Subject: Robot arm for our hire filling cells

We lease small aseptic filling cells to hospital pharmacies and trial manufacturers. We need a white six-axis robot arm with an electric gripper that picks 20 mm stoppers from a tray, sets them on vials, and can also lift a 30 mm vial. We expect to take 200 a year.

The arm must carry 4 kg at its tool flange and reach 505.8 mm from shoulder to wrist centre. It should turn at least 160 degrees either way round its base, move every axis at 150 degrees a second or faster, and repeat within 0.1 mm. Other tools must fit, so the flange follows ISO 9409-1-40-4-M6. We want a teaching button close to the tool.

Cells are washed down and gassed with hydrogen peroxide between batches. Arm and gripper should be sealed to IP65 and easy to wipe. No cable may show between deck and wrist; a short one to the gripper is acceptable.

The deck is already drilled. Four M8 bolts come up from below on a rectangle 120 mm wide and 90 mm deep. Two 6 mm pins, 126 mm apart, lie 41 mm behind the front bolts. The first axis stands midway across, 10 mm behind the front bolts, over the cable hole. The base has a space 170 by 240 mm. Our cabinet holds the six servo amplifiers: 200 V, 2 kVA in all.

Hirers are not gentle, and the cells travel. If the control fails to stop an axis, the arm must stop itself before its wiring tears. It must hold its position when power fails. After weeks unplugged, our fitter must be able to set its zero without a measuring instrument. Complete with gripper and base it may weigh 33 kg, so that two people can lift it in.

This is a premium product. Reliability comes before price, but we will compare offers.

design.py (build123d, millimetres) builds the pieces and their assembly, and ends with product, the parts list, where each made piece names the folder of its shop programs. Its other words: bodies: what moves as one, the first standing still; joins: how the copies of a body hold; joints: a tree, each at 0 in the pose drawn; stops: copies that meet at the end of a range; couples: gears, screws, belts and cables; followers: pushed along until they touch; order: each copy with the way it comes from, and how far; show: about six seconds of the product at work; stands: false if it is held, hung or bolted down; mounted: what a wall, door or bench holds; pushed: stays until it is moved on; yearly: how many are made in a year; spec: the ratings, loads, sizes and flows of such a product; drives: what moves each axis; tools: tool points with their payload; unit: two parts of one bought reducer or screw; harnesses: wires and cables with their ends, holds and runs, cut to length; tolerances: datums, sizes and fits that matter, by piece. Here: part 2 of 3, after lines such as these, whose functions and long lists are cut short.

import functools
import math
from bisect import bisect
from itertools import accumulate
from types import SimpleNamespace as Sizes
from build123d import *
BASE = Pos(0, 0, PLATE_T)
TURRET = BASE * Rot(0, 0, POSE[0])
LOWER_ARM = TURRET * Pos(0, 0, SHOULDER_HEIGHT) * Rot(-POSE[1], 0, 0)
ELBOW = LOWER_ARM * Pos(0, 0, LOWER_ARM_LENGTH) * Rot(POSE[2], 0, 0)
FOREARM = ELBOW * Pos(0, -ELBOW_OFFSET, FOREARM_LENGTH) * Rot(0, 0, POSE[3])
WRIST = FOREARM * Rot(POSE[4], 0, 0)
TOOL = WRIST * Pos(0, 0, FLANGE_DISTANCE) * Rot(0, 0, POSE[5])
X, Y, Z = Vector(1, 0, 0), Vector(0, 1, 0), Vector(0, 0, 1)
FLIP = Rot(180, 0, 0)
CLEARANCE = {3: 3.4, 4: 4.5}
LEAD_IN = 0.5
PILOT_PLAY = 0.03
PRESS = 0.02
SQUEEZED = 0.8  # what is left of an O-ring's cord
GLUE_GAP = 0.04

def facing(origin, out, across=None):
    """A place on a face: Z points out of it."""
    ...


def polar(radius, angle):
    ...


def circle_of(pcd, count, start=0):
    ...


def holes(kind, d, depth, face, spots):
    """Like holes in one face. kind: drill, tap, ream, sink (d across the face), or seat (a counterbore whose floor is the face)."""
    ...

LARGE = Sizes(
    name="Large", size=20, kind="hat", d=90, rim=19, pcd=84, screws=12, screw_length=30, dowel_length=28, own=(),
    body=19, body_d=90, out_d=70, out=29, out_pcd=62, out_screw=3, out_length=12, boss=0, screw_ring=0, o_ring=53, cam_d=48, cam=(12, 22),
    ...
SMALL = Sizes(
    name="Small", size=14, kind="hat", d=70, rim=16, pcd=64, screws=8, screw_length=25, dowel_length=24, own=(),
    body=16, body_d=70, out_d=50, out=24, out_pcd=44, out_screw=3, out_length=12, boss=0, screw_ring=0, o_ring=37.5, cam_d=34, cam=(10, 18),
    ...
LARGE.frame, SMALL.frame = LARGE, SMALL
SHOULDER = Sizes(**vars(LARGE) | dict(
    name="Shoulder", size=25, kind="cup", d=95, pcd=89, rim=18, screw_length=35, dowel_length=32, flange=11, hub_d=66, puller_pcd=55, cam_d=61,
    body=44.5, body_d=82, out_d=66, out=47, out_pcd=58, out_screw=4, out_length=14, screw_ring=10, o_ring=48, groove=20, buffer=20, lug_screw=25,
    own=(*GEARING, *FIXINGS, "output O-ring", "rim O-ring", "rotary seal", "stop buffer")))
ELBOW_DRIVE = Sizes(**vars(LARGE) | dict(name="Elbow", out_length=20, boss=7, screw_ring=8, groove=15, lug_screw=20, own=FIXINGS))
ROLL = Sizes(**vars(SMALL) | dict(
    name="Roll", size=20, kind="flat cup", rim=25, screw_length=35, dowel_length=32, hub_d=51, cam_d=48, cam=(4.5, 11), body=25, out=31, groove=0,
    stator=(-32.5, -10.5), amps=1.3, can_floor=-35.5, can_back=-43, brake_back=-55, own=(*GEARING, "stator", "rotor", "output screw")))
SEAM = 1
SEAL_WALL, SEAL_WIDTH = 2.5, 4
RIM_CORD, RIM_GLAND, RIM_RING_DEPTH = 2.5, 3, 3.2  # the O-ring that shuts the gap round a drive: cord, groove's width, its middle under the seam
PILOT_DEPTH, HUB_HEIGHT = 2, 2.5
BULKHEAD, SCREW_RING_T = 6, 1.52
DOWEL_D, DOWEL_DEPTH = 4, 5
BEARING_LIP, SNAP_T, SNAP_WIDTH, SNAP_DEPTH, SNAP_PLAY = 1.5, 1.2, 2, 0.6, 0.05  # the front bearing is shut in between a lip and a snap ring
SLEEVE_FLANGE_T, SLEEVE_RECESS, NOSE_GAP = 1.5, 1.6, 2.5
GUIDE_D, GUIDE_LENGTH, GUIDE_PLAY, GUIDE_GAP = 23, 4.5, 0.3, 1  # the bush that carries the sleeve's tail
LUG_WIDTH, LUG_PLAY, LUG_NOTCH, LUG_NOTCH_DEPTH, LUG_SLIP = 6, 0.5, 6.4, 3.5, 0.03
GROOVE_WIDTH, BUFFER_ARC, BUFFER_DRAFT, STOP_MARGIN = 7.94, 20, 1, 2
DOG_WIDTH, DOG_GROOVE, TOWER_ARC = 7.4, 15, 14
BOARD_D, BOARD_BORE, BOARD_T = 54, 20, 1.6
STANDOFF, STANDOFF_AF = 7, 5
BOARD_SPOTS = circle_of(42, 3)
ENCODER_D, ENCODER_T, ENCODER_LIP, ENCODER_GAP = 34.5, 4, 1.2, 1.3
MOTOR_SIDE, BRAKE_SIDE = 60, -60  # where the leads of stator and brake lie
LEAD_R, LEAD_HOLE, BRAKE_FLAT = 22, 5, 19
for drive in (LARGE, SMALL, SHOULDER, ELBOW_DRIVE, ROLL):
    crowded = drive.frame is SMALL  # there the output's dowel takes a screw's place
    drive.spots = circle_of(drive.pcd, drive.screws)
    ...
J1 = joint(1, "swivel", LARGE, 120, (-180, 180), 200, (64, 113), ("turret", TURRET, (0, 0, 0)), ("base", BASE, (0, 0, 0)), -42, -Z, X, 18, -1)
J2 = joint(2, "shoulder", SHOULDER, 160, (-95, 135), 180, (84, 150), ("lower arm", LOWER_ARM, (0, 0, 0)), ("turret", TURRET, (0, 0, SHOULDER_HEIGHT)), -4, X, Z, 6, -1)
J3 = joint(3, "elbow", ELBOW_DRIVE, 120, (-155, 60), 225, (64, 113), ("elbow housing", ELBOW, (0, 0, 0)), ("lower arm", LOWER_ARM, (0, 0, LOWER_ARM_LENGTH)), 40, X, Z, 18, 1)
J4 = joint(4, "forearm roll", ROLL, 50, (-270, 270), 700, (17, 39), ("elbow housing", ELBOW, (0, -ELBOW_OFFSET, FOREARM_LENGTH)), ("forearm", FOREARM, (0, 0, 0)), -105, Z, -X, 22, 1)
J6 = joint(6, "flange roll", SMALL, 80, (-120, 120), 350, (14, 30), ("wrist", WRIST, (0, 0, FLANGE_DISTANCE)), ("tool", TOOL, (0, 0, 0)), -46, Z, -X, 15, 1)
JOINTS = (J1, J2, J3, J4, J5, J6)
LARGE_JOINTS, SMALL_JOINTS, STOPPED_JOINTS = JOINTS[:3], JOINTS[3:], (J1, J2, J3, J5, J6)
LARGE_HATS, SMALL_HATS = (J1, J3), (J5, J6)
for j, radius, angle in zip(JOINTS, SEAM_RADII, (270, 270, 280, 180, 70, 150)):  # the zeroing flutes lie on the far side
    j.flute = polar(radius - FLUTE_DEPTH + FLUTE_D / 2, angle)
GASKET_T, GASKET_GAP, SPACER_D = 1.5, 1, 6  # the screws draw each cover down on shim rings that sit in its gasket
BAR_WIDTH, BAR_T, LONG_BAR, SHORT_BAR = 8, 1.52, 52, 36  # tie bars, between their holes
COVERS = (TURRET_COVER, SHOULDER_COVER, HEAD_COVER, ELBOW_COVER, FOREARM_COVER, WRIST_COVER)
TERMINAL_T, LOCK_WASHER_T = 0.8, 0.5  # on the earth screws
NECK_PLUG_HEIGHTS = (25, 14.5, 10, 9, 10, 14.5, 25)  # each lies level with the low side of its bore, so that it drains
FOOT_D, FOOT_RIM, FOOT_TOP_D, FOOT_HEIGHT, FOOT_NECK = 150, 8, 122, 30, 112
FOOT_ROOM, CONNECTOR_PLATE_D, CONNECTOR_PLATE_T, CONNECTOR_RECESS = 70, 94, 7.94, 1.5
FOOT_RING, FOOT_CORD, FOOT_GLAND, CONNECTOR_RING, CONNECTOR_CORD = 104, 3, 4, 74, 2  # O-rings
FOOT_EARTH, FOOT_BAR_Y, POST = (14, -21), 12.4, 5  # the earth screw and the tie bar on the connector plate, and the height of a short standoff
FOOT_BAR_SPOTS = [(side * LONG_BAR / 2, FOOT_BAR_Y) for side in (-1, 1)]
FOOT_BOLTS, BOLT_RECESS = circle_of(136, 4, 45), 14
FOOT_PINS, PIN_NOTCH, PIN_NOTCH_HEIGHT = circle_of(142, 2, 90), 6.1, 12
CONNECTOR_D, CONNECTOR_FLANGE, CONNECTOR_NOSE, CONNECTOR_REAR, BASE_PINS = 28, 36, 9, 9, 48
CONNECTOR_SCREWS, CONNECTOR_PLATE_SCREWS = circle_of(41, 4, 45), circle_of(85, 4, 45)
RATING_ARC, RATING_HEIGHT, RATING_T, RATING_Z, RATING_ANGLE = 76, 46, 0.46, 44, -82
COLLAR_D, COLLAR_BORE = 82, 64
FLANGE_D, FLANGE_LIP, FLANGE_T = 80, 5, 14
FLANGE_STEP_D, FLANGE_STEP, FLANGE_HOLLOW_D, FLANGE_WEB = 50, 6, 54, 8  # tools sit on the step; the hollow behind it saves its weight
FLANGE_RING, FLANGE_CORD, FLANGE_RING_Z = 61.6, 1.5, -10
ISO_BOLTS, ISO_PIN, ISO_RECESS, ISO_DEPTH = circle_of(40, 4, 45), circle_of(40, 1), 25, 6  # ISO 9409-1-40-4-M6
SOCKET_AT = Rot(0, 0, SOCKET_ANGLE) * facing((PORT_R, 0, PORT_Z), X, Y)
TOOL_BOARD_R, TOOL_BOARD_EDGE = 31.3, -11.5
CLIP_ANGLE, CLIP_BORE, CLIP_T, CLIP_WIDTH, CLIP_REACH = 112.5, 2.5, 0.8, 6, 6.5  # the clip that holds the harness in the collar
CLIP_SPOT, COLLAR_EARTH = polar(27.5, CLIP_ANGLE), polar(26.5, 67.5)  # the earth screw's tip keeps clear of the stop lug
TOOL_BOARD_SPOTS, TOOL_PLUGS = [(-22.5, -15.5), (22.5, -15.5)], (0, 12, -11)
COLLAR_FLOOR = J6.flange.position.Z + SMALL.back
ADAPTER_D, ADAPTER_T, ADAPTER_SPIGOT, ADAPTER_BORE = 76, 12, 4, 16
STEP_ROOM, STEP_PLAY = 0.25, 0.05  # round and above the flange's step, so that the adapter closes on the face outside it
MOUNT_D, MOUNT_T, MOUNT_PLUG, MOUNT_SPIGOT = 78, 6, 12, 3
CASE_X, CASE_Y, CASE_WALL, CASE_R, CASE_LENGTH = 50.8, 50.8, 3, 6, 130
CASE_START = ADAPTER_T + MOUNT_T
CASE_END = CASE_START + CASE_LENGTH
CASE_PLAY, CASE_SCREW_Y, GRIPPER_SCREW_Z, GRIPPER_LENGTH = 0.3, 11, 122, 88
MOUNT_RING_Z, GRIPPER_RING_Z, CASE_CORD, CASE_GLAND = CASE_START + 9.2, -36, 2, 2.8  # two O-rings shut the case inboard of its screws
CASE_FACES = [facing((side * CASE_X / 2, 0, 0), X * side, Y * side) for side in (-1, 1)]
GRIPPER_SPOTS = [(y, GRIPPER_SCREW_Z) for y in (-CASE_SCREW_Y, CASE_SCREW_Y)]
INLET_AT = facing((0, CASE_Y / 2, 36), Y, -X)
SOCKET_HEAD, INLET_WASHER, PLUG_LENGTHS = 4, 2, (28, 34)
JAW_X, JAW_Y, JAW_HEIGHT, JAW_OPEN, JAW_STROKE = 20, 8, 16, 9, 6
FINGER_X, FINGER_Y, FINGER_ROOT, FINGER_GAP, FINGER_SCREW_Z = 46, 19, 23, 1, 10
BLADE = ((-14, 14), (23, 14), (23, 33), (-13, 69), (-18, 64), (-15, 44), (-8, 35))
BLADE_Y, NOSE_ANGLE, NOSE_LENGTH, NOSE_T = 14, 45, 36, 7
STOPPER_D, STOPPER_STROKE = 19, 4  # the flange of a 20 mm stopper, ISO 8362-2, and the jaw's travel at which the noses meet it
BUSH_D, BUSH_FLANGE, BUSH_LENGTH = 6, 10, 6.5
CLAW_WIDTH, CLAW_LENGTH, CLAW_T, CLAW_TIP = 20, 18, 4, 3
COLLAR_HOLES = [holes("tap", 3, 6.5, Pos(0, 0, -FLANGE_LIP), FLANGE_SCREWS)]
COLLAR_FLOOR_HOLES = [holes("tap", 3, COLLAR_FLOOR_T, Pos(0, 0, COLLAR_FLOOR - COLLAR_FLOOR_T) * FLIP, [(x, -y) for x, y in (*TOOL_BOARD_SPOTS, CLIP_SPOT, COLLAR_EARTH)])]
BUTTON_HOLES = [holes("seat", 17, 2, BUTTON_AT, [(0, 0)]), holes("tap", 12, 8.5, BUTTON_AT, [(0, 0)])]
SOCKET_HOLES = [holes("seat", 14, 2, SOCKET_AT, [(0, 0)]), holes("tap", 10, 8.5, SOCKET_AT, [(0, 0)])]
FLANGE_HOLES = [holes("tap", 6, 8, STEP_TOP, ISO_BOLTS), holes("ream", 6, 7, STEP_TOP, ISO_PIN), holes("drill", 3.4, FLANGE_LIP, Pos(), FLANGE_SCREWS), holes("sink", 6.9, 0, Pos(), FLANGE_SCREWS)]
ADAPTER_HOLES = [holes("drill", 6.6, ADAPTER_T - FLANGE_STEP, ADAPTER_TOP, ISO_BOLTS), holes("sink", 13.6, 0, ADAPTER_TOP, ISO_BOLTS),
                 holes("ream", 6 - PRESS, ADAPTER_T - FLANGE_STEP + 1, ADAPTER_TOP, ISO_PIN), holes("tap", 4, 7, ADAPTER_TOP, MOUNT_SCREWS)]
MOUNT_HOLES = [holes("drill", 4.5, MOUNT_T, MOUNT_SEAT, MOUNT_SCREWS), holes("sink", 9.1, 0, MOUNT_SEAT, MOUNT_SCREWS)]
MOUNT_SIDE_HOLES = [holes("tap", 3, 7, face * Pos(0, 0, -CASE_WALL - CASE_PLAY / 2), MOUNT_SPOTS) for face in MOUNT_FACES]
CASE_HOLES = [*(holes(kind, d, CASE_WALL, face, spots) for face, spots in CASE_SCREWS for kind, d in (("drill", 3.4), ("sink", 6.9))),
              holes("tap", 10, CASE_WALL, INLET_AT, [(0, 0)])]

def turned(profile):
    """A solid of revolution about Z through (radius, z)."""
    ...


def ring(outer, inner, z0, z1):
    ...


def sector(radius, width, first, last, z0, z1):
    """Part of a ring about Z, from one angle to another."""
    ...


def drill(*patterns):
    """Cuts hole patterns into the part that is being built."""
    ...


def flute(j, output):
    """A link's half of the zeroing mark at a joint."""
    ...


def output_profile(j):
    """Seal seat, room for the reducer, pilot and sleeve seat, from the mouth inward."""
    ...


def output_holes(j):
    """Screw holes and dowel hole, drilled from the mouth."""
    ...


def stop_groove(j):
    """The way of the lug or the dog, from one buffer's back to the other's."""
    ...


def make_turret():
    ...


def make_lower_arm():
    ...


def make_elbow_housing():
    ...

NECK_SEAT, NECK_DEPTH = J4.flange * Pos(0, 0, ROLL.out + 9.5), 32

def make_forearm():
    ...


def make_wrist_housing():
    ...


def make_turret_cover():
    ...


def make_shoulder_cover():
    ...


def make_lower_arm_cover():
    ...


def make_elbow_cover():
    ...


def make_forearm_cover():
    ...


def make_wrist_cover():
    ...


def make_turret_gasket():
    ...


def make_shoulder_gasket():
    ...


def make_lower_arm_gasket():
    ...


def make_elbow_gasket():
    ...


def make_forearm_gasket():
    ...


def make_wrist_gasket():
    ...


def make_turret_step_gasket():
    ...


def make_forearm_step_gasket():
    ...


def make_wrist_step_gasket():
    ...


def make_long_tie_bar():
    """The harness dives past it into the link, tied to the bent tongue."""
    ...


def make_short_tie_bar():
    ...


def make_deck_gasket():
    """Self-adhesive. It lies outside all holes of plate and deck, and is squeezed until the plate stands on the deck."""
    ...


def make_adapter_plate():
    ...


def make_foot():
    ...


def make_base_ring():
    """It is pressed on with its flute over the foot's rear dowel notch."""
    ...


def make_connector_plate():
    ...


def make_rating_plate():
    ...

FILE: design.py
# ---------------------------------------------------------------- the drives' made pieces
def motor_housing_profile(d):
    can, rim, plate, stator, seat = (d.can_d - PILOT_PLAY) / 2, d.d / 2, d.plate_d / 2, (d.stator_d + GLUE_GAP) / 2, d.bearing[1] / 2
    spring = d.can_floor - d.bearing[2] - 1
    return [(d.lip_d / 2, d.can_back), (can - LEAD_IN, d.can_back), (can, d.can_back + LEAD_IN), (can, -d.flange), (rim - LEAD_IN, -d.flange), (rim, 1 - d.flange), (rim, 0),
            (plate, 0), (plate, -d.plate_t), (stator + 0.3, -d.plate_t), (stator, -d.plate_t - 0.3), (stator, d.stator[0]), (stator - 1.5, d.stator[0]), (stator - 1.5, d.can_floor),
            (seat + LEAD_IN, d.can_floor), (seat, d.can_floor - LEAD_IN), (seat, spring), (d.lip_d / 2, spring)]


def motor_housing_holes(d):
    """Those in the flange, and those in the back wall."""
    back, wall = Pos(0, 0, d.can_back) * FLIP, d.can_floor - d.can_back
    return ([holes("drill", 3.4, d.flange, Pos(), d.spots), holes("drill", DOWEL_D + 0.3, d.flange, Pos(), d.dowel)],
            [holes("tap", 3, wall, back, BOARD_SPOTS), holes("drill", LEAD_HOLE, wall, back, [polar(LEAD_R, -MOTOR_SIDE)])])


def motor_housing(d):
    with BuildPart() as housing:
        add(turned(motor_housing_profile(d)))
        for pattern in motor_housing_holes(d):
            drill(*pattern)
    return housing.part


def bearing_plate_profile(d):
    """From the motor on, its bore has a lip, the front bearing, the snap ring and the oil seal. Its hub pilots the reducer."""
    rim, hub, seat, lip = (d.plate_d + 2 * PRESS) / 2, (d.hub_d - PILOT_PLAY) / 2, d.bearing[1] / 2, d.lip_d / 2
    boss, rear = seat + 3, min(d.bearings[1] - BEARING_LIP, -d.plate_t)
    behind = [(boss, z) for z in (rear, -d.plate_t) if rear < -d.plate_t]
    return [(lip, rear), *behind, (rim - LEAD_IN, -d.plate_t), (rim, LEAD_IN - d.plate_t), (rim, -0.1), (hub, -0.1), (hub, HUB_HEIGHT - LEAD_IN), (hub - LEAD_IN, HUB_HEIGHT),
            (boss, HUB_HEIGHT), (boss, d.plate_top), (seat + LEAD_IN, d.plate_top), (seat, d.plate_top - LEAD_IN), (seat, d.bearings[1]), (lip, d.bearings[1])]


def puller_holes(d):
    """Two threads to draw the plate out by: shut by a hat's brim, or blind where a cup's grease lies on them."""
    top, depth = (-0.1, d.plate_t - 0.1) if d.kind == "hat" else (HUB_HEIGHT, d.plate_t - 0.5)
    return holes("tap", 3, depth, Pos(0, 0, top), circle_of(d.puller_pcd, 2))


def bearing_plate(d):
    with BuildPart() as plate:
        add(turned(bearing_plate_profile(d)))
        add(ring(d.bearing[1] + 2 * SNAP_DEPTH, 0, d.snap - SNAP_PLAY, d.snap + SNAP_T + SNAP_PLAY), mode=Mode.SUBTRACT)
        drill(puller_holes(d))
    return plate.part


def motor_shaft_profile(d):
    """Seats from the tail on: encoder ring, brake hub, bearing, rotor, bearing, wave generator, seal."""
    tail, hub, journal, rotor, edge = (d.ring_seat - GLUE_GAP) / 2, (d.shaft_d + 2 * PRESS) / 2, (d.bearing[0] + 0.01) / 2, (d.rotor_seat - GLUE_GAP) / 2, 0.15
    nose = d.shaft_seal[0] / 2
    rising = ((tail, d.tail), (hub, d.ring_face + ENCODER_T + 0.3), (journal, d.can_back - 1), (rotor, d.can_floor))
    falling = ((rotor, d.bearings[1]), (journal, d.snap - 0.2), (hub, d.cam[1]), (nose, d.out - NOSE_GAP))
    points = [(d.shaft_bore / 2, d.tail)]
    for r, z in rising:
        points += [(points[-1][0], z), (r - edge, z), (r, z + LEAD_IN)]
    for (r, z), below in zip(falling, (journal, hub, nose, d.shaft_bore / 2)):
        points += [(r, z - LEAD_IN), (r - edge, z), (below, z)]
    return points[1:]


def cable_sleeve_profile(d):
    """Its head is pressed into the link, and its flange is shut in between link and reducer."""
    bore, tube, head, flange, under = d.sleeve_bore / 2, d.sleeve_d / 2, d.sleeve_head / 2 + 2 * PRESS, d.sleeve_flange / 2, d.out - SLEEVE_FLANGE_T
    return [(bore, d.sleeve_end), (tube - LEAD_IN, d.sleeve_end), (tube, d.sleeve_end + LEAD_IN), (tube, under), (flange, under), (flange, d.out), (head, d.out),
            (head, d.back - LEAD_IN), (head - LEAD_IN, d.back), (bore + 2.5, d.back), (bore + 0.8, d.back - 1.7), (bore, d.back - 5)]


def sleeve_guide_profile(d):
    """Bonded in the encoder board, it carries the sleeve's tail; the harness bends over its flared mouth, and not over the sleeve."""
    spigot, journal, bore, gap = (BOARD_BORE - 0.1) / 2, (d.sleeve_d + GUIDE_PLAY) / 2, d.sleeve_bore / 2, d.sleeve_end - d.board - GUIDE_GAP
    return [(journal + 0.3, BOARD_T), (spigot, BOARD_T), (spigot, 0), (GUIDE_D / 2, 0), (GUIDE_D / 2, LEAD_IN - GUIDE_LENGTH), (GUIDE_D / 2 - LEAD_IN, -GUIDE_LENGTH),
            (bore + 1.8, -GUIDE_LENGTH), (bore + 0.5, 0.6 - GUIDE_LENGTH), (bore, 1.8 - GUIDE_LENGTH), (bore, gap), (journal, gap), (journal, BOARD_T - LEAD_IN)]


def screw_ring(d):
    """Hard steel under the output screws' heads: it spreads their preload on the casting."""
    with BuildPart() as washer:
        with BuildSketch():
            Circle((d.out_pcd + d.screw_ring) / 2)
            Circle((d.out_pcd - d.screw_ring) / 2, mode=Mode.SUBTRACT)
            with Locations(*d.out_spots):
                Circle(CLEARANCE[d.out_screw] / 2, mode=Mode.SUBTRACT)
        extrude(amount=SCREW_RING_T)
    return washer.part


def lug_holes(d):
    """Those of the screws, from above, and those of the dowels, from below."""
    seat = d.lug_height - LUG_NOTCH_DEPTH
    return holes("drill", 3.2, seat, Pos(0, 0, seat), d.lug_spots), holes("ream", d.lug_dowel[0] + LUG_SLIP, d.lug_dowel[1] / 2 + 0.3, FLIP, d.pin_spots)


def stop_lug(d):
    """A curved block. Two dowels take the blow, and screws in notches hold it down; the large ones bridge a head of the reducer's screws."""
    with BuildPart() as lug:
        add(sector(d.lug_r, LUG_WIDTH, -d.lug_arc, d.lug_arc, 0, d.lug_height))
        for angle, z in [(angle, d.lug_height) for angle in d.lug_screws] + [(0, 0)] * (d.frame is LARGE):
            with Locations(Rot(0, 0, angle) * Pos(d.lug_r, 0, z)):
                Box(2 * LUG_WIDTH, LUG_NOTCH, 2 * LUG_NOTCH_DEPTH, mode=Mode.SUBTRACT)
        drill(*lug_holes(d))
    return lug.part


def make_stop_dog():
    """It lies greased in the foot's deep groove, its tower in the lug's way. The lug rides over its step, and keeps it from tipping."""
    with BuildPart() as dog:
        add(sector(LARGE.groove_r, DOG_WIDTH, -LARGE.lug_arc, LARGE.lug_arc, 0, DOG_GROOVE))
        add(sector(LARGE.groove_r, DOG_WIDTH, -TOWER_ARC, TOWER_ARC, 0, DOG_GROOVE + LARGE.groove))
    return dog.part


def stop_buffer(d):
    """Bonded at the groove's end, it bulges until it fills the groove. It is changed after a blow at speed."""
    with BuildPart() as buffer:
        with BuildSketch():
            SlotArc(Edge.make_circle(d.lug_r, start_angle=-BUFFER_ARC / 2, end_angle=BUFFER_ARC / 2), LUG_WIDTH)
        extrude(amount=d.buffer, taper=BUFFER_DRAFT)
    return buffer.part


def make_large_motor_housing():
    return motor_housing(LARGE)


def make_small_motor_housing():
    return motor_housing(SMALL)


def make_shoulder_motor_housing():
    return motor_housing(SHOULDER)


def make_roll_motor_housing():
    return motor_housing(ROLL)


def make_large_bearing_plate():
    return bearing_plate(LARGE)


def make_small_bearing_plate():
    return bearing_plate(SMALL)


def make_shoulder_bearing_plate():
    return bearing_plate(SHOULDER)


def make_roll_bearing_plate():
    return bearing_plate(ROLL)


def make_large_motor_shaft():
    return turned(motor_shaft_profile(LARGE))


def make_small_motor_shaft():
    return turned(motor_shaft_profile(SMALL))


def make_shoulder_motor_shaft():
    return turned(motor_shaft_profile(SHOULDER))


def make_roll_motor_shaft():
    return turned(motor_shaft_profile(ROLL))


def make_large_cable_sleeve():
    return turned(cable_sleeve_profile(LARGE))


def make_small_cable_sleeve():
    return turned(cable_sleeve_profile(SMALL))


def make_shoulder_cable_sleeve():
    return turned(cable_sleeve_profile(SHOULDER))


def make_roll_cable_sleeve():
    return turned(cable_sleeve_profile(ROLL))


def make_large_sleeve_guide():
    return turned(sleeve_guide_profile(LARGE))


def make_small_sleeve_guide():
    return turned(sleeve_guide_profile(SMALL))


def make_shoulder_screw_ring():
    return screw_ring(SHOULDER)


def make_elbow_screw_ring():
    return screw_ring(ELBOW_DRIVE)


def make_large_stop_lug():
    return stop_lug(LARGE)


def make_shoulder_stop_lug():
    return stop_lug(SHOULDER)


def make_elbow_stop_lug():
    return stop_lug(ELBOW_DRIVE)


def make_small_stop_lug():
    return stop_lug(SMALL)


def make_large_stop_buffer():
    return stop_buffer(LARGE)


def make_shoulder_stop_buffer():
    return stop_buffer(SHOULDER)


def make_small_stop_buffer():
    return stop_buffer(SMALL)


@functools.cache
def make_encoder_board():
    """The stator's leads pass through the notch in its edge."""
    with BuildPart() as board:
        with BuildSketch():
            Circle(BOARD_D / 2)
            Circle(BOARD_BORE / 2, mode=Mode.SUBTRACT)
            SlotCenterPoint(polar(BOARD_D / 2, MOTOR_SIDE), polar(LEAD_R, MOTOR_SIDE), LEAD_HOLE, mode=Mode.SUBTRACT)
            with Locations(*BOARD_SPOTS):
                Circle(1.6, mode=Mode.SUBTRACT)
        extrude(amount=BOARD_T)
    return board.part


def make_end_encoder_board():
    """The same bare board, fitted with the resistor that ends the bus."""
    return make_encoder_board()


# ---------------------------------------------------------------- the drives' bought units
# The reducers' rings are turned and drilled to order; teeth and rollers are left out
def hat_case(d):
    """Outer ring of the crossed-roller bearing, with the hat-shaped flexspline."""
    cup, race, middle = d.cam_d / 2 + 0.1, d.out_d / 2 + 0.05, d.rim / 2
    return [(race, d.rim), (race, middle + 3), (race + 3, middle), (race, middle - 3), (race, 4), (cup + 0.6, 4), (cup + 0.6, d.cam[1]), (cup, d.cam[1]), (cup, 3), (d.hub_d / 2, 3)]


def cup_case(d):
    """Outer ring of the crossed-roller bearing, with the circular spline."""
    teeth, race, middle, recess = d.cam_d / 2 + 0.8, d.out_d / 2 + 0.05, d.body - 3.5, d.cam[0] - 0.5
    body = [(d.body_d / 2, z) for z in (d.rim, d.body) if d.body > d.rim]
    return [*body, (race, d.body), (race, middle + 3), (race + 3, middle), (race, middle - 3), (race, middle - 3.5),
            (teeth + 1, middle - 3.5), (teeth + 1, d.cam[1]), (teeth, d.cam[1]), (teeth, recess), (d.hub_d / 2, recess)]


def reducer_lug_holes(d):
    """The stop lug has threads and dowel holes of its own in the rim."""
    face, (dowel_d, length) = Rot(0, 0, d.lug_angle) * Pos(0, 0, d.rim), d.lug_dowel
    return [holes("tap", 3, 7.5, face, d.lug_spots), holes("ream", dowel_d, length / 2, face, d.pin_spots)] if d.groove else []


def reducer_case(d):
    with BuildPart() as case:
        add(turned([(d.hub_d / 2, 0), (d.d / 2, 0), (d.d / 2, d.rim - 0.3), (d.d / 2 - 0.3, d.rim), *(hat_case if d.kind == "hat" else cup_case)(d)]))
        drill(holes("drill", 3.5, d.rim, Pos(0, 0, d.rim), d.spots), holes("drill", DOWEL_D + 0.5, d.rim, Pos(0, 0, d.rim), d.dowel), *reducer_lug_holes(d))
    return case.part


def wave_generator(d):
    """Its hub is pressed home on the front bearing's inner ring, and is the oil seal's track."""
    bore, hub, cam = d.shaft_d / 2, d.motor_seal[0] / 2, d.cam_d / 2
    return turned([(bore, d.snap), (hub - 0.3, d.snap), (hub, d.snap + 1), (hub, d.cam[0]), (cam, d.cam[0]), (cam, d.cam[1]), (bore, d.cam[1])])


def reducer_output_holes(d):
    return [holes("tap", d.out_screw, 8, Pos(0, 0, d.out), d.out_spots), holes("ream", 3.01, 5.5, Pos(0, 0, d.out), d.out_pin)]


def reducer_output(d):
    """Inner ring of the crossed-roller bearing with the spline that turns, and the seats of O-ring, sleeve and shaft seal."""
    r, cup, groove, (nose, seal, width) = d.out_d / 2, d.cam_d / 2 + 0.1, d.o_ring / 2 - 0.15, d.shaft_seal
    recess, bore, ledge = d.sleeve_flange / 2 + 0.25, nose / 2 + 1.5, d.out - SLEEVE_RECESS
    if d.kind == "hat":
        middle, web = d.rim / 2, d.cam[1] + 0.6
        spline = [(bore, web), (cup + 0.7, web), (cup + 0.7, 4.5), (r, 4.5)]
    else:
        middle, web = d.body - 3.5, d.body - 10
        spline = [(bore, web), (cup, web), (cup, d.cam[0]), (cup + 0.6, d.cam[0]), (cup + 0.6, middle - 4), (r, middle - 4)]
    with BuildPart() as output:
        add(turned([*spline, (r, middle - 3), (r + 3, middle), (r, middle + 3), (r, d.out - 0.3), (r - 0.3, d.out),
                    (groove + 1.3, d.out), (groove + 1.3, d.out - SQUEEZED), (groove, d.out - SQUEEZED), (groove, d.out),
                    (recess, d.out), (recess, ledge), (seal / 2, ledge), (seal / 2, ledge - width), (bore, ledge - width)]))
        drill(*reducer_output_holes(d))
    return output.part


def lip_seal(shaft, bore, width):
    """One at each side of the wave generator keeps the reducer's grease from motor, brake and encoder."""
    lip, seat = shaft / 2 - 0.3, bore / 2 + 0.1
    return turned([(seat, 0), (lip + 1, 0), (lip, 1 - width), (lip + 1, -width), (seat, -width)])


def snap_ring(d):
    outer = d.bearing[1] / 2 + SNAP_DEPTH
    return sector(outer - SNAP_WIDTH / 2, SNAP_WIDTH, 10, 350, SNAP_PLAY, SNAP_PLAY + SNAP_T)


def encoder_ring(d):
    """Its lip seats on the shaft's end, which sets the gap to the sensors and leaves a face for both tracks."""
    bore, seat, rim = d.shaft_bore / 2, d.ring_seat / 2, ENCODER_D / 2
    return turned([(bore, 0), (rim, 0), (rim, ENCODER_T), (seat, ENCODER_T), (seat, ENCODER_LIP), (bore, ENCODER_LIP)])


def brake_coil(d):
    """Coil, springs and armature; the leads of stator and coil pass its two flats."""
    bore, room = d.shaft_d / 2 + 3.5, BRAKE_FLAT - 1.5
    with BuildPart() as brake:
        add(turned([(bore, d.brake_back), (d.brake_d / 2, d.brake_back), (d.brake_d / 2, d.can_back), (bore, d.can_back), (bore, d.can_back - 1.5),
                    (room, d.can_back - 1.5), (room, d.can_back - 4.5), (bore, d.can_back - 4.5)]))
        for angle, top in ((MOTOR_SIDE, d.can_back), (BRAKE_SIDE, d.can_back - 2)):
            with Locations(Rot(0, 0, angle) * Pos(BRAKE_FLAT, 0, top)):
                Box(20, 22, 20, align=(Align.MIN, Align.CENTER, Align.MAX), mode=Mode.SUBTRACT)
        drill(holes("drill", 3.4, 20, Pos(0, 0, d.can_back), BOARD_SPOTS))
    return brake.part


def brake_disc(d):
    bore, hub, rim, z = d.shaft_d / 2, d.shaft_d / 2 + 3, BRAKE_FLAT - 2, d.can_back
    return turned([(bore, z - 1), (hub, z - 1), (hub, z - 1.8), (rim, z - 1.8), (rim, z - 4.2), (hub, z - 4.2), (hub, z - 10), (bore, z - 10)])


@functools.cache
def bearing_rings(bore, outside, width, race):
    """The inner ring, with a ridge where the balls run, and the outer ring."""
    track = lambda r: [(r, width), (r, 0.75 * width), (r + 0.25 * width, 0.5 * width), (r, 0.25 * width), (r, 0)]
    side = lambda r, edge: [(r + edge, 0), (r, 0.3), (r, width - 0.3), (r + edge, width)]
    return turned(side(bore / 2, 0.3) + track(race / 2)), turned(side(outside / 2, -0.3) + track(race / 2 + 0.05))


def rotary_seal(d):
    r, seat = d.d / 2, d.d / 2 + SEAL_WALL + 0.1
    return turned([(seat, 0), (seat, SEAL_WIDTH), (r + 0.5, SEAL_WIDTH), (r - 0.5, 3), (r + 0.6, 2), (r - 0.5, 1), (r + 0.5, 0)])


# ---------------------------------------------------------------- collar, flange and gripper
def collar_profile():
    inside = [(r, J6.flange.position.Z + w) for r, w in output_profile(J6)]
    r, bore, back = COLLAR_D / 2, COLLAR_BORE / 2, inside[0][1]
    return [*inside, (bore, COLLAR_FLOOR), (bore, -FLANGE_LIP - 1.2), (bore + LEAD_IN, -FLANGE_LIP), (r - 1, -FLANGE_LIP), (r, -FLANGE_LIP - 1), (r, back + 0.3), (r - 0.3, back)]


def make_collar():
    with BuildPart() as collar:
        add(turned(collar_profile()))
        add([stop_groove(J6), flute(J6, True)], mode=Mode.SUBTRACT)
        drill(*output_holes(J6), *COLLAR_HOLES, *COLLAR_FLOOR_HOLES, *BUTTON_HOLES, *SOCKET_HOLES)
    return collar.part


def tool_flange_profile():
    r, pilot, recess = FLANGE_D / 2, COLLAR_BORE / 2 - PILOT_PLAY, ISO_RECESS / 2
    step, hollow, top = FLANGE_STEP_D / 2, FLANGE_HOLLOW_D / 2, FLANGE_STEP
    return [(0, -FLANGE_WEB), (hollow, -FLANGE_WEB), (hollow, -FLANGE_T), (pilot - LEAD_IN, -FLANGE_T), (pilot, LEAD_IN - FLANGE_T), (pilot, -FLANGE_LIP), (r, -FLANGE_LIP), (r, -0.3), (r - 0.3, 0),
            (step, 0), (step, top - 0.3), (step - 0.3, top), (recess + LEAD_IN, top), (recess, top - LEAD_IN), (recess, top - ISO_DEPTH), (0, top - ISO_DEPTH)]


def make_tool_flange():
    with BuildPart() as flange:
        add(turned(tool_flange_profile()))
        add(ring(COLLAR_BORE + 2, FLANGE_RING, FLANGE_RING_Z - 1, FLANGE_RING_Z + 1), mode=Mode.SUBTRACT)
        drill(*FLANGE_HOLES)
    return flange.part


def make_tool_board():
    with BuildPart() as board:
        with BuildSketch():
            Circle(TOOL_BOARD_R)
            with Locations((0, TOOL_BOARD_EDGE)):
                Rectangle(COLLAR_D, COLLAR_D, align=(Align.CENTER, Align.MIN), mode=Mode.SUBTRACT)
            with Locations(*TOOL_BOARD_SPOTS):
                Circle(1.6, mode=Mode.SUBTRACT)
        extrude(amount=BOARD_T)
    return board.part


def tool_adapter_profile():
    r, spigot, bore = ADAPTER_D / 2, ISO_RECESS / 2 - PILOT_PLAY, ADAPTER_BORE / 2
    step, ceiling, low = FLANGE_STEP_D / 2 + STEP_ROOM, FLANGE_STEP + STEP_PLAY, FLANGE_STEP - ADAPTER_SPIGOT
    return [(bore, low), (spigot - LEAD_IN, low), (spigot, low + LEAD_IN), (spigot, ceiling), (step, ceiling), (step, LEAD_IN), (step + LEAD_IN, 0), (r - 1, 0), (r, 1), (r, ADAPTER_T - LEAD_IN),
            (r - LEAD_IN, ADAPTER_T), (bore + LEAD_IN, ADAPTER_T), (bore, ADAPTER_T - LEAD_IN)]


def make_tool_adapter():
    with BuildPart() as adapter:
        add(turned(tool_adapter_profile()))
        drill(*ADAPTER_HOLES)
    return adapter.part


def gripper_mount_profile(plug_d=0):
    """With plug_d: as turned, before the plug is milled square."""
    r, spigot, low = MOUNT_D / 2, (ADAPTER_BORE - PILOT_PLAY) / 2, ADAPTER_T - MOUNT_SPIGOT
    plug = [(plug_d / 2, CASE_START + MOUNT_PLUG), (0, CASE_START + MOUNT_PLUG)] if plug_d else []
    return [(0, low), (spigot - LEAD_IN, low), (spigot, low + LEAD_IN), (spigot, ADAPTER_T), (r - 1, ADAPTER_T), (r, ADAPTER_T + 1), (r, CASE_START - 1), (r - 1, CASE_START), (plug_d / 2, CASE_START), *plug]


PLUG_SIZE = (CASE_X - 2 * CASE_WALL - CASE_PLAY, CASE_Y - 2 * CASE_WALL - CASE_PLAY, 4)


def inside_case(depth):
    """Width, height and corner radius so far inside the case's wall."""
    less = CASE_WALL + depth
    return CASE_X - 2 * less, CASE_Y - 2 * less, CASE_R - less


def case_gland(z):
    """The groove of an O-ring that seals in the case."""
    with BuildPart() as gland:
        with BuildSketch(Plane.XY.offset(z)):
            Rectangle(CASE_X, CASE_Y)
            RectangleRounded(*inside_case(SQUEEZED * CASE_CORD), mode=Mode.SUBTRACT)
        extrude(amount=CASE_GLAND / 2, both=True)
    return gland.part


def make_gripper_mount():
    with BuildPart() as mount:
        add(turned(gripper_mount_profile()))
        with BuildSketch(Plane.XY.offset(CASE_START)):
            RectangleRounded(*PLUG_SIZE)
        extrude(amount=MOUNT_PLUG)
        add(case_gland(MOUNT_RING_Z), mode=Mode.SUBTRACT)
        drill(*MOUNT_HOLES, *MOUNT_SIDE_HOLES)
    return mount.part


def make_gripper_case():
    with BuildPart() as case:
        with BuildSketch(Plane.XY.offset(CASE_START)):
            RectangleRounded(CASE_X, CASE_Y, CASE_R)
            RectangleRounded(*inside_case(0), mode=Mode.SUBTRACT)
        extrude(amount=CASE_LENGTH)
        drill(*CASE_HOLES)
    return case.part


FINGER_SEAT = facing((0, JAW_OPEN + JAW_Y + BUSH_LENGTH, FINGER_SCREW_Z), Y, X)


def make_right_finger():
    """A root that wraps the jaw, a cranked blade, a nose for stoppers, and a claw for vials 30 across."""
    outside = JAW_OPEN + FINGER_Y
    nose = Plane((BLADE[3][0], 0, BLADE[3][1]), x_dir=(-X).rotate(Axis.Y, NOSE_ANGLE), z_dir=(-Z).rotate(Axis.Y, NOSE_ANGLE))
    with BuildPart() as finger:
        with Locations((0, JAW_OPEN, FINGER_GAP)):
            Box(FINGER_X, FINGER_Y, FINGER_ROOT - FINGER_GAP, align=(Align.CENTER, Align.MIN, Align.MIN))
        fillet(finger.edges().filter_by(Axis.Y).group_by(Axis.Z)[-1].sort_by(Axis.X)[0], 6)
        with BuildSketch(Plane.XZ.offset(-outside)) as blade:
            Polygon(*BLADE, align=None)
            fillet(blade.vertices().filter_by_position(Axis.Y, FINGER_ROOT, BLADE[4][1] - 1), 10)
        extrude(amount=BLADE_Y)
        with BuildSketch(nose):
            Ellipse(NOSE_LENGTH, outside - 0.5)
            with Locations((-NOSE_T, JAW_OPEN)):
                Rectangle(NOSE_LENGTH + NOSE_T, FINGER_Y, align=Align.MIN, mode=Mode.INTERSECT)
            with Locations((NOSE_LENGTH / 2, STOPPER_STROKE)):
                Circle(STOPPER_D / 2, mode=Mode.SUBTRACT)
        tip = extrude(amount=NOSE_T, mode=Mode.PRIVATE)
        add(tip.fillet(2, tip.edges().filter_by(GeomType.ELLIPSE)))
        with Locations(nose.location * Pos(-CLAW_WIDTH, outside - 5, 0)):
            Box(CLAW_WIDTH, CLAW_T, CLAW_LENGTH, align=(Align.CENTER, Align.MIN, Align.MAX))
            with Locations(*((side * (CLAW_WIDTH - CLAW_TIP) / 2, 0, -CLAW_LENGTH) for side in (-1, 1))):
                Box(CLAW_TIP, 2 * CLAW_T, 2 * CLAW_TIP)
        with Locations((0, JAW_OPEN, 0)):
            Box(JAW_X + 0.4, JAW_Y, JAW_HEIGHT + 0.3, align=(Align.CENTER, Align.MIN, Align.MIN), mode=Mode.SUBTRACT)
        drill(holes("seat", BUSH_FLANGE + 0.5, 9, FINGER_SEAT * Pos(0, 0, -1), [(0, 0)]), holes("drill", BUSH_D + 0.3, 7, FINGER_SEAT, [(0, 0)]))
    return finger.part


def make_left_finger():
    with BuildPart() as finger:
        add(make_right_finger())
        mirror(about=Plane.XZ, mode=Mode.REPLACE)
    return finger.part


GRIPPER_HOLES = [holes("tap", 3, 7, Pos(0, 0, -CASE_END) * face * Pos(0, 0, -CASE_WALL - CASE_PLAY / 2), GRIPPER_SPOTS) for face in CASE_FACES]
JAW_FACE = facing((0, JAW_OPEN + JAW_Y, FINGER_SCREW_Z), Y, X)
JAW_HOLES = [holes("tap", 4, JAW_Y, JAW_FACE, [(0, 0)]), holes("ream", 2.5, JAW_Y, JAW_FACE, circle_of(14, 2, 30))]


def gripper_body():
    """Motor, driver, pinion and the jaws' guide, in a housing that is ordered to fit the case."""
    length, below = 2 * (JAW_OPEN + JAW_Y), (Align.CENTER, Align.CENTER, Align.MAX)
    with BuildPart() as body:
        with BuildSketch():
            RectangleRounded(*PLUG_SIZE)
        extrude(amount=-GRIPPER_LENGTH)
        Box(JAW_X + 0.1, length, 4, align=below, mode=Mode.SUBTRACT)
        with Locations((0, 0, -3.95)):
            Box(JAW_X + 6.1, length, 8.1, align=below, mode=Mode.SUBTRACT)
        Box(JAW_X + 1, 2 * (JAW_OPEN - JAW_STROKE), 3, align=below)
        with Locations((0, 0, -GRIPPER_LENGTH)):
            Box(6.6, 4.5, 6.6, mode=Mode.SUBTRACT)
        add(case_gland(GRIPPER_RING_Z), mode=Mode.SUBTRACT)
        drill(*GRIPPER_HOLES)
    return body.part


def gripper_o_ring():
    with BuildPart() as seal:
        with BuildSketch(mode=Mode.PRIVATE) as loop:
            RectangleRounded(*inside_case(SQUEEZED * CASE_CORD / 2))
        with BuildSketch(Plane.XZ):
            with Locations((loop.sketch.bounding_box().max.X, 0)):
                Circle(CASE_CORD / 2)
        sweep(path=loop.wire())
    return seal.part


def gripper_jaw():
    corner = (Align.CENTER, Align.MIN, Align.MIN)
    with BuildPart() as jaw:
        with Locations((0, JAW_OPEN, -7.9)):
            Box(JAW_X, JAW_Y, JAW_HEIGHT + 7.9, align=corner)
            Box(JAW_X + 6, JAW_Y, 3.9, align=corner)
        with Locations((0.5, JAW_OPEN + JAW_Y, -12)):
            Box(JAW_X / 2 + 2.5, JAW_Y, 5, align=(Align.MIN, Align.MAX, Align.MIN))
            Box(JAW_X / 2 + 2.5, 26, 4, align=(Align.MIN, Align.MAX, Align.MIN))
        drill(*JAW_HOLES)
    return jaw.part


# ---------------------------------------------------------------- standard parts and connectors
HEADS = {3: (5.5, 2.5), 4: (7, 3), 6: (10, 5), 8: (13, 6)}


def cap_screw(d, length):
    head, key = HEADS[d]
    with BuildPart() as screw:
        add(turned([(0, -length), (d / 2, -length), (d / 2, 0), (head / 2, 0), (head / 2, 0.9 * d), (head / 2 - 0.1 * d, d), (0, d)]))
        with BuildSketch(Plane.XY.offset(d)):
            RegularPolygon(key / 2, 6, major_radius=False)
        extrude(amount=-0.55 * d, mode=Mode.SUBTRACT)
    return screw.part


def sunk_screw(d, length):
    with BuildPart() as screw:
        add(turned([(0, -length), (d / 2, -length), (d / 2, -0.62 * d), (1.12 * d, 0), (0, 0)]))
        with BuildSketch():
            RegularPolygon(d / 3, 6, major_radius=False)
        extrude(amount=-0.4 * d, mode=Mode.SUBTRACT)
    return screw.part


def dowel(d, length):
    return turned([(0, 0), (d / 2 - 0.3, 0), (d / 2, 0.6), (d / 2, length - 0.6), (d / 2 - 0.3, length), (0, length)])


def o_ring(bore, cord):
    with BuildPart() as seal:
        Torus((bore + cord) / 2, cord / 2)
    return seal.part


def finger_bush():
    """Takes the screw's preload past the nylon."""
    return turned([(2.15, 0), (BUSH_FLANGE / 2, 0), (BUSH_FLANGE / 2, -1), (BUSH_D / 2, -1), (BUSH_D / 2, -BUSH_LENGTH), (2.15, -BUSH_LENGTH)])


def neck_plug():
    """A soft plug with two ribs."""
    return turned([(0, 0), (3.75, 0), (3.75, -0.5), (4.25, -1.2), (3.5, -2), (4.25, -2.8), (3.3, -4), (0, -4)])


def standoff(height, stud):
    with BuildPart() as post:
        with BuildSketch():
            RegularPolygon(STANDOFF_AF / 2, 6, major_radius=False)
        extrude(amount=height)
        add(ring(3, 0, -stud, 0))
        add(ring(3, 0, 1, height), mode=Mode.SUBTRACT)
    return post.part


def cable_clip():
    """A P-clip: its screw stands at the origin, and its loop lies along Y."""
    with BuildPart() as clip:
        with BuildSketch(Plane.XZ):
            with Locations((-CLIP_REACH, 0)):
                Rectangle(CLIP_REACH + CLIP_WIDTH / 2, 2 * CLIP_T, align=Align.MIN)
            with Locations((-CLIP_REACH, CLIP_BORE / 2 + CLIP_T)):
                Circle(CLIP_BORE / 2 + CLIP_T)
                Circle(CLIP_BORE / 2, mode=Mode.SUBTRACT)
        extrude(amount=CLIP_WIDTH / 2, both=True)
        Hole(1.6)
    return clip.part

def base_connector():
    with BuildPart() as connector:
        with BuildSketch():
            RectangleRounded(CONNECTOR_FLANGE, CONNECTOR_FLANGE, 3)
            with Locations(*CONNECTOR_SCREWS):
                Circle(1.7, mode=Mode.SUBTRACT)
        extrude(amount=-2.5)
        add(turned([(0, -CONNECTOR_NOSE), (15, -CONNECTOR_NOSE), (15, -1), (CONNECTOR_D / 2, -1), (CONNECTOR_D / 2, CONNECTOR_REAR), (0, CONNECTOR_REAR)]))
        add(ring(26, 0, -CONNECTOR_NOSE, 2), mode=Mode.SUBTRACT)
    return connector.part


def push_button():
    return turned([(0, -10), (6, -10), (6, 0), (8, 0), (8, 1.2), (7, 2.2), (5, 2.2), (5, 1.4), (4.5, 1.4), (4.5, 2.4), (3, 3), (0, 3.2)])


def panel_socket():
    with BuildPart() as socket:
        with BuildSketch():
            RegularPolygon(6, 6, major_radius=False)
        extrude(amount=SOCKET_HEAD)
        add(ring(10, 0, -10, 0))
        add(ring(8, 0, SOCKET_HEAD - 7, SOCKET_HEAD), mode=Mode.SUBTRACT)
    return socket.part


def moulded_plug():
    return turned([(0, -6), (4, -6), (4, 0), (5, 0), (5, 6), (5.5, 7), (5.5, 20), (4.5, PLUG_LENGTHS[0] - 1), (3.5, PLUG_LENGTHS[0]), (0, PLUG_LENGTHS[0])])


def metal_plug():
    with BuildPart() as plug:
        add(turned([(0, -6), (4, -6), (4, 0), (6.5, 0), (6.5, 7), (5, 8), (5, 17), (6, 18), (6, 23), (4.5, 23), (4.5, PLUG_LENGTHS[1]), (0, PLUG_LENGTHS[1])]))
        with BuildSketch(Plane.XY.offset(25)):
            RegularPolygon(6, 6, major_radius=False)
        extrude(amount=6)
    return plug.part


def places(at, spots, z=0):
    return [at * Pos(x, y, z) for x, y in spots]


def each(joints, piece, spots=((0, 0),), z=0):
    """Copies of a piece on the motor's side of these joints."""
    return [place * piece for j in joints for place in places(j.at, spots, z)]


def each_output(joints, piece, spots=((0, 0),), z=0):
    """Copies of a piece on the output's side of these joints."""
    return [place * piece for j in joints for place in places(j.out_at, spots, z)]


def at_tail(joints, piece, spots=((0, 0),), z=0):
    """Copies of a frame's piece behind the stator: a longer motor sets them back."""
    return [copy for j in joints for copy in each([j], piece, spots, z + j.drive.can_back - j.drive.frame.can_back)]


def on_output_face(joints, piece, z):
    return [j.out_at * Pos(0, 0, j.drive.out + z) * piece for j in joints]


def lug_seat(j):
    return j.at * Pos(0, 0, j.drive.rim) * Rot(0, 0, j.drive.lug_angle)


def lug_screws(j):
    return [place * cap_screw(3, j.drive.lug_screw) for place in places(lug_seat(j), j.drive.lug_spots, j.drive.lug_height - LUG_NOTCH_DEPTH)]


def lug_dowels(*joints):
    return [place * dowel(*j.drive.lug_dowel) for j in joints for place in places(lug_seat(j), j.drive.pin_spots, -j.drive.lug_dowel[1] / 2)]


def in_groove(j, angle):
    """A place on the floor of a joint's stop groove."""
    return j.out_at * Rot(0, 0, angle) * Pos(0, 0, j.groove_floor) * FLIP


def output_screws(*joints):
    d = joints[0].drive
    return each_output(joints, cap_screw(d.out_screw, d.out_length), d.out_spots, d.screw_seat + SCREW_RING_T * bool(d.screw_ring))


UNDER_FOOT = BASE * Pos(0, 0, CONNECTOR_RECESS - CONNECTOR_PLATE_T)
IN_FOOT = BASE * Pos(0, 0, CONNECTOR_RECESS)
FOOT_BAR_AT = IN_FOOT * Pos(0, FOOT_BAR_Y, POST + BAR_T) * Rot(0, 180, 0)
EARTH_POINTS = [IN_FOOT * Pos(FOOT_EARTH), *(place for c in COVERS for place in places(c.frame * c.seat, c.earths)), TOOL * Pos(*COLLAR_EARTH, COLLAR_FLOOR)]
TOOL_BOARD_AT = TOOL * Pos(0, 0, COLLAR_FLOOR + POST)
CLIP_AT = TOOL_BOARD_AT * Pos(CLIP_SPOT) * Rot(0, 0, CLIP_ANGLE)
GRIPPER = TOOL * Pos(0, 0, CASE_END)
COLLAR_PLUG_AT = TOOL * SOCKET_AT * Pos(0, 0, SOCKET_HEAD)
GRIPPER_PLUG_AT = TOOL * INLET_AT * Pos(0, 0, INLET_WASHER + SOCKET_HEAD)

if __name__ == "__main__":
    m3x5, m3x6, m3x10, m3x12 = (cap_screw(3, length) for length in (5, 6, 10, 12))
    m4x12, m8x16 = cap_screw(4, 12), cap_screw(8, 16)
    sunk_m3x8, sunk_m3x10, sunk_m3x16, sunk_m4x12, sunk_m6x12 = sunk_screw(3, 8), sunk_screw(3, 10), sunk_screw(3, 16), sunk_screw(4, 12), sunk_screw(6, 12)
    large_seal, small_seal, foot_pin, shim = rotary_seal(LARGE), rotary_seal(SMALL), dowel(6, 18), ring(SPACER_D, 3.1, 0, GASKET_GAP)
    large_buffer, shoulder_buffer, small_buffer = make_large_stop_buffer(), make_shoulder_stop_buffer(), make_small_stop_buffer()
    long_bar, short_bar, small_lug = make_long_tie_bar(), make_short_tie_bar(), make_small_stop_lug()
    foot_standoff, tool_standoff, socket = standoff(POST, 4), standoff(POST, 4), panel_socket()

    assembly = Compound(children=[
        BASE * make_adapter_plate(),  # Adapter plate-1
        BASE * make_deck_gasket(),  # Deck gasket-1
        BASE * make_foot(),  # Foot-1
        BASE * Pos(0, 0, FOOT_HEIGHT) * make_base_ring(),  # Base ring-1
        BASE * Pos(0, 0, -SQUEEZED * FOOT_CORD / 2) * o_ring(FOOT_RING, FOOT_CORD),  # Foot O-ring-1
        *[place * m8x16 for place in places(BASE, FOOT_BOLTS, FOOT_RIM)],  # Foot bolt
        *[place * foot_pin for place in places(BASE, FOOT_PINS, -9)],  # Foot dowel
        UNDER_FOOT * make_connector_plate(),  # Connector plate-1
        BASE * Pos(0, 0, CONNECTOR_RECESS + SQUEEZED * CONNECTOR_CORD / 2) * o_ring(CONNECTOR_RING, CONNECTOR_CORD),  # Connector plate O-ring-1
        *[place * Pos(0, 0, TERMINAL_T) * ring(6, 3.2, 0, LOCK_WASHER_T) for place in EARTH_POINTS],  # Earth lock washer
        EARTH_POINTS[0] * Pos(0, 0, TERMINAL_T + LOCK_WASHER_T) * m3x5,  # Foot earth screw-1
        *[place * Pos(0, 0, TERMINAL_T + LOCK_WASHER_T) * m3x6 for place in EARTH_POINTS[1:]],  # Earth screw
        *[place * foot_standoff for place in places(IN_FOOT, FOOT_BAR_SPOTS)],  # Foot standoff
        *[place * m3x5 for place in places(IN_FOOT, FOOT_BAR_SPOTS, POST + BAR_T)],  # Foot tie bar screw
        UNDER_FOOT * base_connector(),  # Base connector-1
        *[place * m3x12 for place in places(UNDER_FOOT * FLIP, CONNECTOR_PLATE_SCREWS)],  # Connector plate screw
        *[place * m3x6 for place in places(UNDER_FOOT * FLIP, CONNECTOR_SCREWS, 2.5)],  # Connector screw

        TURRET * make_turret(),  # Turret-1
        LOWER_ARM * make_lower_arm(),  # Lower arm-1
        ELBOW * make_elbow_housing(),  # Elbow housing-1
        FOREARM * make_forearm(),  # Forearm-1
        WRIST * make_wrist_housing(),  # Wrist housing-1
        TURRET * Pos(0, 0, RATING_Z) * Rot(0, 0, RATING_ANGLE - RATING_ARC / 2) * make_rating_plate(),  # Rating plate-1

        TURRET * make_turret_cover(),  # Turret cover-1
        LOWER_ARM * make_shoulder_cover(),  # Shoulder cover-1
        LOWER_ARM * make_lower_arm_cover(),  # Lower arm cover-1
        ELBOW * make_elbow_cover(),  # Elbow cover-1
        FOREARM * make_forearm_cover(),  # Forearm cover-1
        WRIST * make_wrist_cover(),  # Wrist cover-1
        TURRET * make_turret_gasket(),  # Turret gasket-1
        LOWER_ARM * make_shoulder_gasket(),  # Shoulder gasket-1
        LOWER_ARM * make_lower_arm_gasket(),  # Lower arm gasket-1
        ELBOW * make_elbow_gasket(),  # Elbow gasket-1
        FOREARM * make_forearm_gasket(),  # Forearm gasket-1
        WRIST * make_wrist_gasket(),  # Wrist gasket-1
        TURRET * make_turret_step_gasket(),  # Turret step gasket-1
        FOREARM * make_forearm_step_gasket(),  # Forearm step gasket-1
        WRIST * make_wrist_step_gasket(),  # Wrist step gasket-1
        *[place * m3x10 for c in COVERS for place in places(c.frame * c.head, c.spots)],  # Cover screw
        *[place * shim for c in COVERS for place in places(c.frame * c.seat, c.spots)],  # Cover shim
        *[c.frame * c.bar_at * long_bar for c in COVERS if c.bar == LONG_BAR],  # Long tie bar
        FOOT_BAR_AT * long_bar,  # Long tie bar-4
        *[c.frame * c.bar_at * short_bar for c in COVERS if c.bar == SHORT_BAR],  # Short tie bar
        *[place * m3x6 for c in COVERS for place in places(c.frame * c.seat, c.bar_spots, BAR_T)],  # Tie bar screw

        *each(LARGE_HATS, make_large_motor_housing()),  # Large motor housing
        *each(SMALL_HATS, make_small_motor_housing()),  # Small motor housing
        *each([J2], make_shoulder_motor_housing()),  # Shoulder motor housing
        *each([J4], make_roll_motor_housing()),  # Roll motor housing
        *each(LARGE_HATS, make_large_bearing_plate()),  # Large bearing plate
        *each(SMALL_HATS, make_small_bearing_plate()),  # Small bearing plate
        *each([J2], make_shoulder_bearing_plate()),  # Shoulder bearing plate
        *each([J4], make_roll_bearing_plate()),  # Roll bearing plate
        *each(LARGE_HATS, make_large_motor_shaft()),  # Large motor shaft
        *each(SMALL_HATS, make_small_motor_shaft()),  # Small motor shaft
        *each([J2], make_shoulder_motor_shaft()),  # Shoulder motor shaft
        *each([J4], make_roll_motor_shaft()),  # Roll motor shaft
        *each_output(LARGE_HATS, make_large_cable_sleeve()),  # Large cable sleeve
        *each_output(SMALL_HATS, make_small_cable_sleeve()),  # Small cable sleeve
        *each_output([J2], make_shoulder_cable_sleeve()),  # Shoulder cable sleeve
        *each_output([J4], make_roll_cable_sleeve()),  # Roll cable sleeve
        *each(LARGE_JOINTS, ring(LARGE.stator_d, LARGE.gap_d, *LARGE.stator)),  # Large stator
        *each(SMALL_HATS, ring(SMALL.stator_d, SMALL.gap_d, *SMALL.stator)),  # Small stator
        *each([J4], ring(ROLL.stator_d, ROLL.gap_d, *ROLL.stator)),  # Roll stator
        *each(LARGE_JOINTS, ring(LARGE.gap_d - 1, LARGE.rotor_seat, *LARGE.stator)),  # Large rotor
        *each(SMALL_HATS, ring(SMALL.gap_d - 1, SMALL.rotor_seat, *SMALL.stator)),  # Small rotor
        *each([J4], ring(ROLL.gap_d - 1, ROLL.rotor_seat, *ROLL.stator)),  # Roll rotor
        *[copy for j in LARGE_JOINTS for z in j.drive.bearings for copy in each([j], bearing_rings(*LARGE.bearing, LARGE.race_d)[0], z=z)],  # Large bearing inner ring
        *[copy for j in LARGE_JOINTS for z in j.drive.bearings for copy in each([j], bearing_rings(*LARGE.bearing, LARGE.race_d)[1], z=z)],  # Large bearing outer ring
        *[copy for j in SMALL_JOINTS for z in j.drive.bearings for copy in each([j], bearing_rings(*SMALL.bearing, SMALL.race_d)[0], z=z)],  # Small bearing inner ring
        *[copy for j in SMALL_JOINTS for z in j.drive.bearings for copy in each([j], bearing_rings(*SMALL.bearing, SMALL.race_d)[1], z=z)],  # Small bearing outer ring
        *at_tail(LARGE_JOINTS, ring(LARGE.bearing[1] - 0.4, LARGE.lip_d, -1, 0), z=LARGE.bearings[0]),  # Large wave washer
        *at_tail(SMALL_JOINTS, ring(SMALL.bearing[1] - 0.4, SMALL.lip_d, -1, 0), z=SMALL.bearings[0]),  # Small wave washer
        *[j.at * Pos(0, 0, j.drive.snap) * snap_ring(LARGE) for j in LARGE_JOINTS],  # Large snap ring
        *[j.at * Pos(0, 0, j.drive.snap) * snap_ring(SMALL) for j in SMALL_JOINTS],  # Small snap ring
        *[j.at * Pos(0, 0, j.drive.snap + 1.5) * FLIP * lip_seal(*LARGE.motor_seal) for j in LARGE_JOINTS],  # Large motor seal
        *[j.at * Pos(0, 0, j.drive.snap + 1.5) * FLIP * lip_seal(*SMALL.motor_seal) for j in SMALL_JOINTS],  # Small motor seal
        *at_tail(LARGE_JOINTS, brake_coil(LARGE)),  # Large brake
        *at_tail(SMALL_JOINTS, brake_coil(SMALL)),  # Small brake
        *at_tail(LARGE_JOINTS, brake_disc(LARGE)),  # Large brake disc
        *at_tail(SMALL_JOINTS, brake_disc(SMALL)),  # Small brake disc
        *at_tail(LARGE_JOINTS, encoder_ring(LARGE), z=LARGE.ring_face),  # Large encoder ring
        *at_tail(SMALL_JOINTS, encoder_ring(SMALL), z=SMALL.ring_face),  # Small encoder ring
        *at_tail(LARGE_JOINTS, FLIP * standoff(STANDOFF, LARGE.stud), BOARD_SPOTS, LARGE.brake_back),  # Large standoff
        *at_tail(SMALL_JOINTS, FLIP * standoff(STANDOFF, SMALL.stud), BOARD_SPOTS, SMALL.brake_back),  # Small standoff
        *[j.at * Pos(0, 0, j.drive.board) * make_encoder_board() for j in JOINTS[:-1]],  # Encoder board
        J6.at * Pos(0, 0, SMALL.board) * make_end_encoder_board(),  # End encoder board-1
        *at_tail(LARGE_JOINTS, make_large_sleeve_guide(), z=LARGE.board),  # Large sleeve guide
        *at_tail(SMALL_JOINTS, make_small_sleeve_guide(), z=SMALL.board),  # Small sleeve guide
        *[place * FLIP * m3x6 for j in JOINTS for place in places(j.at, BOARD_SPOTS, j.drive.board)],  # Board screw
        *each(LARGE_HATS, reducer_case(LARGE)),  # Large flexspline
        *each(SMALL_HATS, reducer_case(SMALL)),  # Small flexspline
        *each([J2], reducer_case(SHOULDER)),  # Shoulder circular spline
        *each([J4], reducer_case(ROLL)),  # Roll circular spline
        *each(LARGE_HATS, wave_generator(LARGE)),  # Large wave generator
        *each(SMALL_HATS, wave_generator(SMALL)),  # Small wave generator
        *each([J2], wave_generator(SHOULDER)),  # Shoulder wave generator
        *each([J4], wave_generator(ROLL)),  # Roll wave generator
        *each_output(LARGE_HATS, reducer_output(LARGE)),  # Large circular spline
        *each_output(SMALL_HATS, reducer_output(SMALL)),  # Small circular spline
        *each_output([J2], reducer_output(SHOULDER)),  # Shoulder flexspline
        *each_output([J4], reducer_output(ROLL)),  # Roll flexspline
        *on_output_face(LARGE_HATS, o_ring(LARGE.o_ring, 1), -SQUEEZED / 2),  # Large output O-ring
        *on_output_face(SMALL_JOINTS, o_ring(SMALL.o_ring, 1), -SQUEEZED / 2),  # Small output O-ring
        *on_output_face([J2], o_ring(SHOULDER.o_ring, 1), -SQUEEZED / 2),  # Shoulder output O-ring
        *on_output_face(LARGE_JOINTS, lip_seal(*LARGE.shaft_seal), -SLEEVE_RECESS),  # Large shaft seal
        *on_output_face(SMALL_JOINTS, lip_seal(*SMALL.shaft_seal), -SLEEVE_RECESS),  # Small shaft seal
        *[j.out_at * Pos(0, 0, j.mouth + SEAM) * large_seal for j in LARGE_HATS],  # Large rotary seal
        J2.out_at * Pos(0, 0, J2.mouth + SEAM) * rotary_seal(SHOULDER),  # Shoulder rotary seal-1
        *[j.out_at * Pos(0, 0, j.mouth + SEAM) * small_seal for j in SMALL_JOINTS],  # Small rotary seal
        *[j.at * Pos(0, 0, j.mouth - RIM_RING_DEPTH) * o_ring(LARGE.d, RIM_CORD) for j in LARGE_HATS],  # Large rim O-ring
        J2.at * Pos(0, 0, J2.mouth - RIM_RING_DEPTH) * o_ring(SHOULDER.d, RIM_CORD),  # Shoulder rim O-ring-1
        *[j.at * Pos(0, 0, j.mouth - RIM_RING_DEPTH) * o_ring(SMALL.d, RIM_CORD) for j in SMALL_JOINTS],  # Small rim O-ring
        *each(LARGE_HATS, cap_screw(3, LARGE.screw_length), LARGE.spots, LARGE.rim),  # Large reducer screw
        *each(SMALL_HATS, cap_screw(3, SMALL.screw_length), SMALL.spots, SMALL.rim),  # Small reducer screw
        *each([J2], cap_screw(3, SHOULDER.screw_length), SHOULDER.spots, SHOULDER.rim),  # Shoulder reducer screw
        *each([J4], cap_screw(3, ROLL.screw_length), ROLL.spots, ROLL.rim),  # Roll reducer screw
        *output_screws(J1),  # Large output screw
        *output_screws(J2),  # Shoulder output screw
        *output_screws(J3),  # Elbow output screw
        *output_screws(*SMALL_HATS),  # Small output screw
        *each_output([J2], make_shoulder_screw_ring(), z=SHOULDER.screw_seat),  # Shoulder screw ring
        *each_output([J3], make_elbow_screw_ring(), z=ELBOW_DRIVE.screw_seat),  # Elbow screw ring
        *[place * sunk_m3x16 for place in places(FOREARM * NECK_SEAT, ROLL.out_spots, -0.09)],  # Neck screw
        *[FOREARM * NECK_SEAT * Pos(*spot, z) * neck_plug() for spot, z in zip(ROLL.out_spots, NECK_PLUG_HEIGHTS)],  # Neck plug
        *each(LARGE_HATS, dowel(DOWEL_D, LARGE.dowel_length), LARGE.dowel, -LARGE.flange - DOWEL_DEPTH),  # Large dowel
        *each(SMALL_HATS, dowel(DOWEL_D, SMALL.dowel_length), SMALL.dowel, -SMALL.flange - DOWEL_DEPTH),  # Small dowel
        *each([J2], dowel(DOWEL_D, SHOULDER.dowel_length), SHOULDER.dowel, -SHOULDER.flange - DOWEL_DEPTH),  # Shoulder dowel
        *each([J4], dowel(DOWEL_D, ROLL.dowel_length), ROLL.dowel, -ROLL.flange - DOWEL_DEPTH),  # Roll dowel
        *[j.out_at * Pos(*j.drive.out_pin[0], j.drive.out - 4.5) * dowel(3, 10) for j in JOINTS],  # Output dowel
        lug_seat(J1) * make_large_stop_lug(),  # Large stop lug-1
        lug_seat(J2) * make_shoulder_stop_lug(),  # Shoulder stop lug-1
        lug_seat(J3) * make_elbow_stop_lug(),  # Elbow stop lug-1
        *[lug_seat(j) * small_lug for j in SMALL_HATS],  # Small stop lug
        *lug_screws(J1),  # Large lug screw
        *lug_screws(J2),  # Shoulder lug screw
        *lug_screws(J3),  # Elbow lug screw
        *[screw for j in SMALL_HATS for screw in lug_screws(j)],  # Small lug screw
        *lug_dowels(*LARGE_JOINTS),  # Large lug dowel
        *lug_dowels(*SMALL_HATS),  # Small lug dowel
        *[in_groove(j, angle) * large_buffer for j in LARGE_HATS for angle in j.buffers],  # Large stop buffer
        *[in_groove(J2, angle) * shoulder_buffer for angle in J2.buffers],  # Shoulder stop buffer
        *[in_groove(j, angle) * small_buffer for j in SMALL_HATS for angle in j.buffers],  # Small stop buffer
